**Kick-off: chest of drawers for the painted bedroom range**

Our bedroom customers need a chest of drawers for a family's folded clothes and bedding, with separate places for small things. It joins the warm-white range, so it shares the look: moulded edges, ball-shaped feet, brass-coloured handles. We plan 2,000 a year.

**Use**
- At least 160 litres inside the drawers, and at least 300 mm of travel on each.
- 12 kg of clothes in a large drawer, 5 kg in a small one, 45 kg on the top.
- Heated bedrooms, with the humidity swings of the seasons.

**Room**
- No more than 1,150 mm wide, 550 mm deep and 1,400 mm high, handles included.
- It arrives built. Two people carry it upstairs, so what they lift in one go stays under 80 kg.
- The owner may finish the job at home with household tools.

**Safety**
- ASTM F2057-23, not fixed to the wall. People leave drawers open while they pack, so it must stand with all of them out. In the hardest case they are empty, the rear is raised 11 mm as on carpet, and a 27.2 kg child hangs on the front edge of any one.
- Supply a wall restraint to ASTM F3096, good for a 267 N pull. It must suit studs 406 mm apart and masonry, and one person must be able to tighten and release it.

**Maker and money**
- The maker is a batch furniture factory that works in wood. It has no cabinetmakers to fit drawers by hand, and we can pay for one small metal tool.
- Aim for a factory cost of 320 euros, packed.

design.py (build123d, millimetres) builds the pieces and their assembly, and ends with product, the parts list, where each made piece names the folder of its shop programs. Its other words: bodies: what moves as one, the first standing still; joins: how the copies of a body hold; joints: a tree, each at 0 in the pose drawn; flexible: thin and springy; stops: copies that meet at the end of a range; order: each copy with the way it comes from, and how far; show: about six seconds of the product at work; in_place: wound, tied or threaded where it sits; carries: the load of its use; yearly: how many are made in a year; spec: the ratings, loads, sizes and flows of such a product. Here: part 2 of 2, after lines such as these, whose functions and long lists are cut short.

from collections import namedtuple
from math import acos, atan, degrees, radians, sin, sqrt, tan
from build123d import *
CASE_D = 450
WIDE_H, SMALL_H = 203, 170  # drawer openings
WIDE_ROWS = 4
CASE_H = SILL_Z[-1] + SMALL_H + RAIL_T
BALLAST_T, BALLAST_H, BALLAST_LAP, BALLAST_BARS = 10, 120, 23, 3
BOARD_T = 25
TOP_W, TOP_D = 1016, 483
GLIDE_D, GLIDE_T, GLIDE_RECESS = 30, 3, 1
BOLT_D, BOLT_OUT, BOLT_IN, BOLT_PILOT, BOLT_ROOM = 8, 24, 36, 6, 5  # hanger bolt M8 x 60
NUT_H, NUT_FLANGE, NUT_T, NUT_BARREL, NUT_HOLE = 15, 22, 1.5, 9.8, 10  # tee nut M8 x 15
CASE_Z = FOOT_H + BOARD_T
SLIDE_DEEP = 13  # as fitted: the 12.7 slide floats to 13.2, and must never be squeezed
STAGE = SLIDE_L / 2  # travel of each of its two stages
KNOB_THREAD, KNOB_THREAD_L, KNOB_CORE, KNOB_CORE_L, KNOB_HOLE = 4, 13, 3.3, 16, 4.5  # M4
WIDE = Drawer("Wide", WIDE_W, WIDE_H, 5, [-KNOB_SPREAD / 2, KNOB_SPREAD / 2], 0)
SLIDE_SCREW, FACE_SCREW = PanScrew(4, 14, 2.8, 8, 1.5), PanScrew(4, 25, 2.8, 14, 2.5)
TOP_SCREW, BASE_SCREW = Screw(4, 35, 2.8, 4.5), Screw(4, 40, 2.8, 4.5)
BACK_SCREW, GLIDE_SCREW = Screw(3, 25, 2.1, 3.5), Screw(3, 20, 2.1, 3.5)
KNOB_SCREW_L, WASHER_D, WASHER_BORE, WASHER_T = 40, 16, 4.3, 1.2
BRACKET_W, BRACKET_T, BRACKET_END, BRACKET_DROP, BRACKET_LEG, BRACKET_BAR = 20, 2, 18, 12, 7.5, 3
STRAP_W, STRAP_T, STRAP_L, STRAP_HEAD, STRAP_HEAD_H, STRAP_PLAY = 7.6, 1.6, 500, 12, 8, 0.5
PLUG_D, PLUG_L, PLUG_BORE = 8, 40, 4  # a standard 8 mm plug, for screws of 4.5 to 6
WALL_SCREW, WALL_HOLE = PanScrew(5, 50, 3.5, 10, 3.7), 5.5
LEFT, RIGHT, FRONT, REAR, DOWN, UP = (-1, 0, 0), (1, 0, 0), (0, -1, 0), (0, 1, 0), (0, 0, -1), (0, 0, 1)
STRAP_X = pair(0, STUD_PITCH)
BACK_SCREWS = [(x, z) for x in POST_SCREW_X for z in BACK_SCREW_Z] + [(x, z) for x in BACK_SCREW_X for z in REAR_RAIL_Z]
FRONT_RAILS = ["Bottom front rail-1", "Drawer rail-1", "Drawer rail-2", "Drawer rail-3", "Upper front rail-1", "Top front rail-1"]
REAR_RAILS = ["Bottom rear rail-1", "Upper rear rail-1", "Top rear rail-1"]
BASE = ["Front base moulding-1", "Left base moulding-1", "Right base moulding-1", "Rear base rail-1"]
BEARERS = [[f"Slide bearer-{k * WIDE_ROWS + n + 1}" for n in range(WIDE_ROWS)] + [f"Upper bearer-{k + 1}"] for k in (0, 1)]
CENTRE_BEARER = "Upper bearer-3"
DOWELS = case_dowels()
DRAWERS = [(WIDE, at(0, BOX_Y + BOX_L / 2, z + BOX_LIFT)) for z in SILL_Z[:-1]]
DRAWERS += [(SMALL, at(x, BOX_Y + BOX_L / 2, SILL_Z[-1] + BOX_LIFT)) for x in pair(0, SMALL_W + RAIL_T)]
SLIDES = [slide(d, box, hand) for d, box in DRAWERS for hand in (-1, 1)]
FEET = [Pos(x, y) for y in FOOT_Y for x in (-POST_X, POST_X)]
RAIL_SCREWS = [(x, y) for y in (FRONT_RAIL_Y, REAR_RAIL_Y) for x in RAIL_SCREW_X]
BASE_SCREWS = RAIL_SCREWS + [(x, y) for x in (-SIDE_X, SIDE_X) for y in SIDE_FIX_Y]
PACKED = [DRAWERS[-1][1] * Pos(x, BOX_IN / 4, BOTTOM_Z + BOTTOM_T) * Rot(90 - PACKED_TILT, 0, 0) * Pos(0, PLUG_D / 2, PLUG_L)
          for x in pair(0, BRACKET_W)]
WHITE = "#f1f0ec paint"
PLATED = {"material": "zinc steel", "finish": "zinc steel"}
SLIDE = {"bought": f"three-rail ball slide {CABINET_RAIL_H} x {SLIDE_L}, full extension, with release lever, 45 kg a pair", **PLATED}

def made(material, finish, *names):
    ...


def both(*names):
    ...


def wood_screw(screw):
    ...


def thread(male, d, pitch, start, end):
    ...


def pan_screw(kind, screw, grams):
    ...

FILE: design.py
def anti_tip_bracket(hole):
    return {"bought": f"furniture anti-tip bracket {BRACKET_W} x {BRACKET_T}, slotted, hole {hole}", **PLATED, "grams": 10}


def copies(piece, count, batch=0):
    return [f"{piece}-{batch * count + n + 1}" for n in range(count)]


def step(names, way, travel):
    return {"put": names, "from": way, "travel": travel}

def dowels(names, way, travel):
    """The step that glues in the dowels which these copies go onto."""
    return step([f"Dowel-{n + 1}" for n, (_, second, w, _) in enumerate(DOWELS) if second in names and w == way], way, travel)


def on_dowels(names, way, travel=60):
    return [dowels(names, way, travel), step(names, way, travel)]


def end_frame(k, side):
    spans = BEARERS[k] + copies("Lower side rail", 1, k) + copies("Upper side rail", 1, k)
    return {"group": f"{side} end", "steps": [
        {"put": [f"Front {side} post-1"]}, *on_dowels(spans, REAR),
        step(copies("Side panel", 1, k), REAR, CASE_D), *on_dowels([f"Rear {side} post-1"], REAR)]}


def foot_group(n):
    return {"group": f"foot {n}", "steps": [
        {"put": [f"Foot-{n}"]}, step([f"Hanger bolt-{n}"], UP, 80), step([f"Glide-{n}"], DOWN, 40), step([f"Glide screw-{n}"], DOWN, 40)]}


def drawer_build(n):
    """The steps that glue up a drawer's box, those that complete the drawer, and its glue joins."""
    d = DRAWERS[n][0]
    k = n if d is WIDE else n - WIDE_ROWS
    front, back, bottom, front_face = (f"{d.name} {name}-{k + 1}" for name in ("box front", "box back", "drawer bottom", "drawer face"))
    sides, long_beads, short_beads = (copies(f"{d.name} {name}", 2, k) for name in ("drawer side", "long bead", "short bead"))
    before = sum(len(other.knob_x) for other, _ in DRAWERS[:n])
    knobs, washers, knob_screws = ([f"{name}-{before + i + 1}" for i in range(len(d.knob_x))] for name in ("Knob", "Knob washer", "Knob screw"))
    box = [{"put": [front]}, step([bottom], REAR, 40), step([back], REAR, 40), step(sides[:1], LEFT, 40), step(sides[1:], RIGHT, 40)]
    glued = [(side, end) for side in sides for end in (front, back)] + [(bottom, other) for other in (front, back, *sides)]
    glued += [(front_face, strip) for strip in long_beads + short_beads]
    if d is WIDE:
        box.append(step([f"Stiffener-{k + 1}"], DOWN, 40))
        glued.append((bottom, f"Stiffener-{k + 1}"))
    steps = [{"put": [front_face]}, step(long_beads, FRONT, 40), step(short_beads, FRONT, 40), step([f"@box {n + 1}"], REAR, 40),
             step(copies("Face screw", 4, n), REAR, 40), step(washers, REAR, 40), step(knob_screws, REAR, 60), step(knobs, FRONT, 40)]
    for s, way in ((2 * n, LEFT), (2 * n + 1, RIGHT)):
        steps += [step([f"Slide inner rail-{s + 1}", f"Slide release lever-{s + 1}"], way, 40), step(copies("Drawer screw", 3, s), way, 40)]
    return box, steps, glued


def slide_steps(s):
    way = LEFT if s % 2 else RIGHT
    return [step([f"Slide cabinet rail-{s + 1}", f"Slide middle rail-{s + 1}"], way, 40), step(copies("Bearer screw", 3, s), way, 40)]


BUILDS = {n + 1: drawer_build(n) for n in range(len(DRAWERS))}
UPPER_RAILS, TOP_RAILS = [FRONT_RAILS[-2], REAR_RAILS[-2]], [FRONT_RAILS[-1], REAR_RAILS[-1]]
GLUED = [(f"Dowel-{n + 1}", name) for n, (first, second, *_) in enumerate(DOWELS) for name in (first, second)]
GLUED += [(f"Side panel-{k + 1}", name) for k, side in enumerate(("left", "right"))
          for name in (f"Front {side} post-1", f"Rear {side} post-1", f"Lower side rail-{k + 1}", f"Upper side rail-{k + 1}")]
GLUED += [("Dust panel-1", name) for name in BASE] + list(zip(BASE, (FRONT_RAILS[0], *copies("Lower side rail", 2), REAR_RAILS[0])))
GLUED += [join for *_, glued in BUILDS.values() for join in glued]
STRAPS, CHEST_BRACKETS, STRAP_SCREWS, WALL_BRACKETS, WALL_SCREWS, PLUGS = (
    copies(name, len(STRAP_X)) for name in ("Anti-tip strap", "Chest bracket", "Strap screw", "Wall bracket", "Wall screw", "Wall plug"))
TIED = [*zip(STRAPS, CHEST_BRACKETS), *zip(STRAPS, WALL_BRACKETS)]
BUILDS[len(DRAWERS)][1].extend([step(PLUGS, UP, SMALL_H), step(WALL_SCREWS, list(PACKED[0].z_axis.direction), 40)])


def slide_joints(n):
    # a drawer rides on both middle rails, whose balls move them with it in any order; here they run out first
    left, right, drawer = opened(n, 0)
    stages = (left, "case", 0, {}), (right, "case", 1, {left: STAGE}), (drawer, left, 0, {left: STAGE, right: STAGE})
    return [{"name": moves, "type": "slide", "on": on, "moves": moves, "at": list((SLIDES[2 * n - 2 + k] * Pos(0, 0, SLIDE_DEEP / 2)).position),
             "axis": FRONT, "range": [0, STAGE], "after": after} for moves, on, k, after in stages]


def slide_stops(n):
    # both levers stop the drawer, and pressed by hand they let it come right out; one is named
    left, right, drawer = opened(n, 0)
    meets = (left, "cabinet rail", 2 * n - 1), (right, "cabinet rail", 2 * n), (drawer, "release lever", 2 * n - 1)
    return [{"joint": joint, "at": STAGE, "between": [f"Slide middle rail-{k}", f"Slide {part}-{k}"]} for joint, part, k in meets]


def opened(n, stage):
    return {f"left runner {n}": stage, f"right runner {n}": stage, f"drawer {n}": stage}


product = {
    "name": "Six-drawer chest on bun feet",
    "yearly": 2000,

    "pieces": {
        **made("beech", WHITE, "Front left post", "Front right post", "Rear left post", "Rear right post", "Lower side rail", "Upper side rail",
               "Bottom front rail", "Drawer rail", "Upper front rail", "Top front rail", "Divider", "Front base moulding",
               "Left base moulding", "Right base moulding", "Rear base rail", "Foot", *both("long bead", "short bead")),
        **made("beech", "beech", "Bottom rear rail", "Upper rear rail", "Top rear rail", "Slide bearer", "Upper bearer"),
        **made("MDF", WHITE, "Top", "Side panel", "Back", "Dust panel", *both("drawer face")),
        **made("pine", "pine", "Stiffener", *both("drawer side", "box front", "box back")),
        **made("plywood", "plywood", *both("drawer bottom")),
        **made("mild steel S235", "black paint", "Ballast"),
        "Knob": {"folder": "knob", "material": "zinc", "finish": "brass"},
        "Knob screw": {"bought": f"ISO7045 M{KNOB_THREAD}x{KNOB_SCREW_L}"},
        "Knob washer": {"bought": f"large or penny washer M{KNOB_THREAD}, {WASHER_D} x {WASHER_T}, zinc steel", **PLATED, "grams": 1.8},
        "Bearer screw": pan_screw("wafer-head", SLIDE_SCREW, 1.5), "Drawer screw": pan_screw("wafer-head", SLIDE_SCREW, 1.5),
        "Face screw": pan_screw("washer-head", FACE_SCREW, 4), "Ballast screw": wood_screw(TOP_SCREW), "Wall screw": pan_screw("pan-head", WALL_SCREW, 7),
        "Top screw": wood_screw(TOP_SCREW), "Base screw": wood_screw(BASE_SCREW), "Back screw": wood_screw(BACK_SCREW), "Strap screw": wood_screw(TOP_SCREW),
        "Slide cabinet rail": {**SLIDE, "grams": 188}, "Slide middle rail": {**SLIDE, "grams": 178}, "Slide inner rail": {**SLIDE, "grams": 142},
        "Slide release lever": {**SLIDE, "material": "PA6", "finish": "black plastic", "grams": 1, "flexible": True},
        "Dowel": {"bought": "wood dowel 8 x 30, beech, fluted", "material": "beech", "finish": "beech", "grams": 1},
        "Tee nut": {"bought": "pronged tee nut, M8, 15 high", "material": "mild steel", "finish": "zinc steel", "grams": 7,
                    "threads": [thread(False, BOLT_D, 1.25, NUT_T - NUT_H, NUT_T)]},
        "Hanger bolt": {"bought": "hanger bolt, M8, 60 long", **PLATED, "grams": 14,
                        "threads": [thread(True, BOLT_D, 1.25, 0, BOLT_OUT), thread(True, BOLT_D, -3.6, 0, -BOLT_IN)]},
        "Glide": {"bought": f"screw-on furniture glide {GLIDE_D} x {GLIDE_T}, nylon", "material": "PA6", "finish": "white plastic", "grams": 2},
        "Glide screw": wood_screw(GLIDE_SCREW),
        "Chest bracket": anti_tip_bracket(TOP_SCREW.hole), "Wall bracket": anti_tip_bracket(WALL_HOLE),
        "Anti-tip strap": {"bought": f"releasable anti-tip strap {STRAP_W} x {STRAP_L}, nylon, 540 N", "material": "PA6", "finish": "white plastic", "grams": 7, "flexible": True},
        "Wall plug": {"bought": f"wall plug {PLUG_D} x {PLUG_L}, nylon", "material": "PA6", "finish": "grey plastic", "grams": 2},
    },
    "bodies": {
        "case": ["Top-1"],
        **{f"drawer {n}": [copy for s in box + steps for copy in s["put"] if copy[0] != "@"] for n, (box, steps, _) in BUILDS.items()},
        **{f"{side} runner {n + 1}": [f"Slide middle rail-{2 * n + k + 1}"] for n in range(len(DRAWERS)) for k, side in enumerate(("left", "right"))},
    },
    "joins": [[a, b, "glue"] for a, b in GLUED] + [[a, b, "tie"] for a, b in TIED] + [[a, "Small drawer bottom-2", "rests"] for a in PLUGS],
    "joints": [joint for n in range(len(DRAWERS)) for joint in slide_joints(n + 1)],
    "stops": [stop for n in range(len(DRAWERS)) for stop in slide_stops(n + 1)],
    # travel is the last move into place; what sits inside the case comes through its open front or back
    "order": [
        end_frame(0, "left"), end_frame(1, "right"),
        {"group": "upper frame", "steps": [
            {"put": ["Divider-1"]}, *on_dowels([CENTRE_BEARER], REAR), *on_dowels(["Divider-2"], REAR),
            *on_dowels(UPPER_RAILS, DOWN), *on_dowels(TOP_RAILS, UP)]},
        {"group": "base", "steps": [
            {"put": [BASE[3]]}, *on_dowels([BASE[1]], LEFT), *on_dowels([BASE[2]], RIGHT), step(["Dust panel-1"], FRONT, CASE_D),
            *on_dowels([BASE[0]], FRONT), step(copies("Tee nut", len(FEET)), UP, 40)]},
        *[{"group": f"box {n}", "steps": box} for n, (box, _, _) in BUILDS.items()],
        *[{"group": f"drawer {n}", "steps": steps} for n, (_, steps, _) in BUILDS.items()],
        {"put": ["@left end"]},
        dowels(FRONT_RAILS + REAR_RAILS, RIGHT, 60), step(["@upper frame"], RIGHT, 60), step(FRONT_RAILS[:-2] + REAR_RAILS[:-2], RIGHT, 60),
        dowels(["Front right post-1", "Rear right post-1"], RIGHT, 60), step(["@right end"], RIGHT, 60),
        step(["@base"], DOWN, 40), step(copies("Base screw", len(BASE_SCREWS)), DOWN, 60),
        *on_dowels(["Top-1"], UP), step(copies("Top screw", len(RAIL_SCREWS)), DOWN, 60),
        *[s for n in range(len(SLIDES)) for s in slide_steps(n)],
        *[step([bar], REAR, 40) for bar in copies("Ballast", BALLAST_BARS)], step(copies("Ballast screw", 2 * BALLAST_BARS), REAR, 60),
        step(["Back-1"], REAR, 40), step(copies("Back screw", len(BACK_SCREWS)), REAR, 40),
        step(CHEST_BRACKETS, REAR, 40), step(STRAP_SCREWS, REAR, 60), step(WALL_BRACKETS, REAR, 40), {"put": STRAPS, "in_place": "tied"},
        *[foot_group(n) for n in range(1, len(FEET) + 1)],
        *[step([f"@foot {n}"], DOWN, 60) for n in range(1, len(FEET) + 1)],
        *[step([f"@drawer {n}"], FRONT, CASE_D) for n in BUILDS],
    ],
    "show": [
        {"move": opened(5, STAGE), "seconds": 1.2},
        {"move": {**opened(5, 0), **opened(3, STAGE)}, "seconds": 1.4},
        {"move": {**opened(3, 0), **opened(6, STAGE), **opened(1, STAGE)}, "seconds": 1.4},
        {"move": {**opened(4, STAGE / 4), **opened(2, STAGE * 3 / 4), **opened(3, STAGE / 2), **opened(6, 0)}, "seconds": 1.2},
        {"move": {joint: 0 for n in range(1, WIDE_ROWS + 1) for joint in opened(n, 0)}, "seconds": 1.2},
    ],
    "carries": [{"on": ["Top-1"], "newtons": 500}, {"on": copies("Wide drawer bottom", WIDE_ROWS), "newtons": WIDE_ROWS * 150},
                {"on": copies("Small drawer bottom", 2), "newtons": 2 * 60}],
    "spec": {"size": [TOP_W, TOP_D, CASE_Z + CASE_H + BOARD_T], "grams": 101000},
}
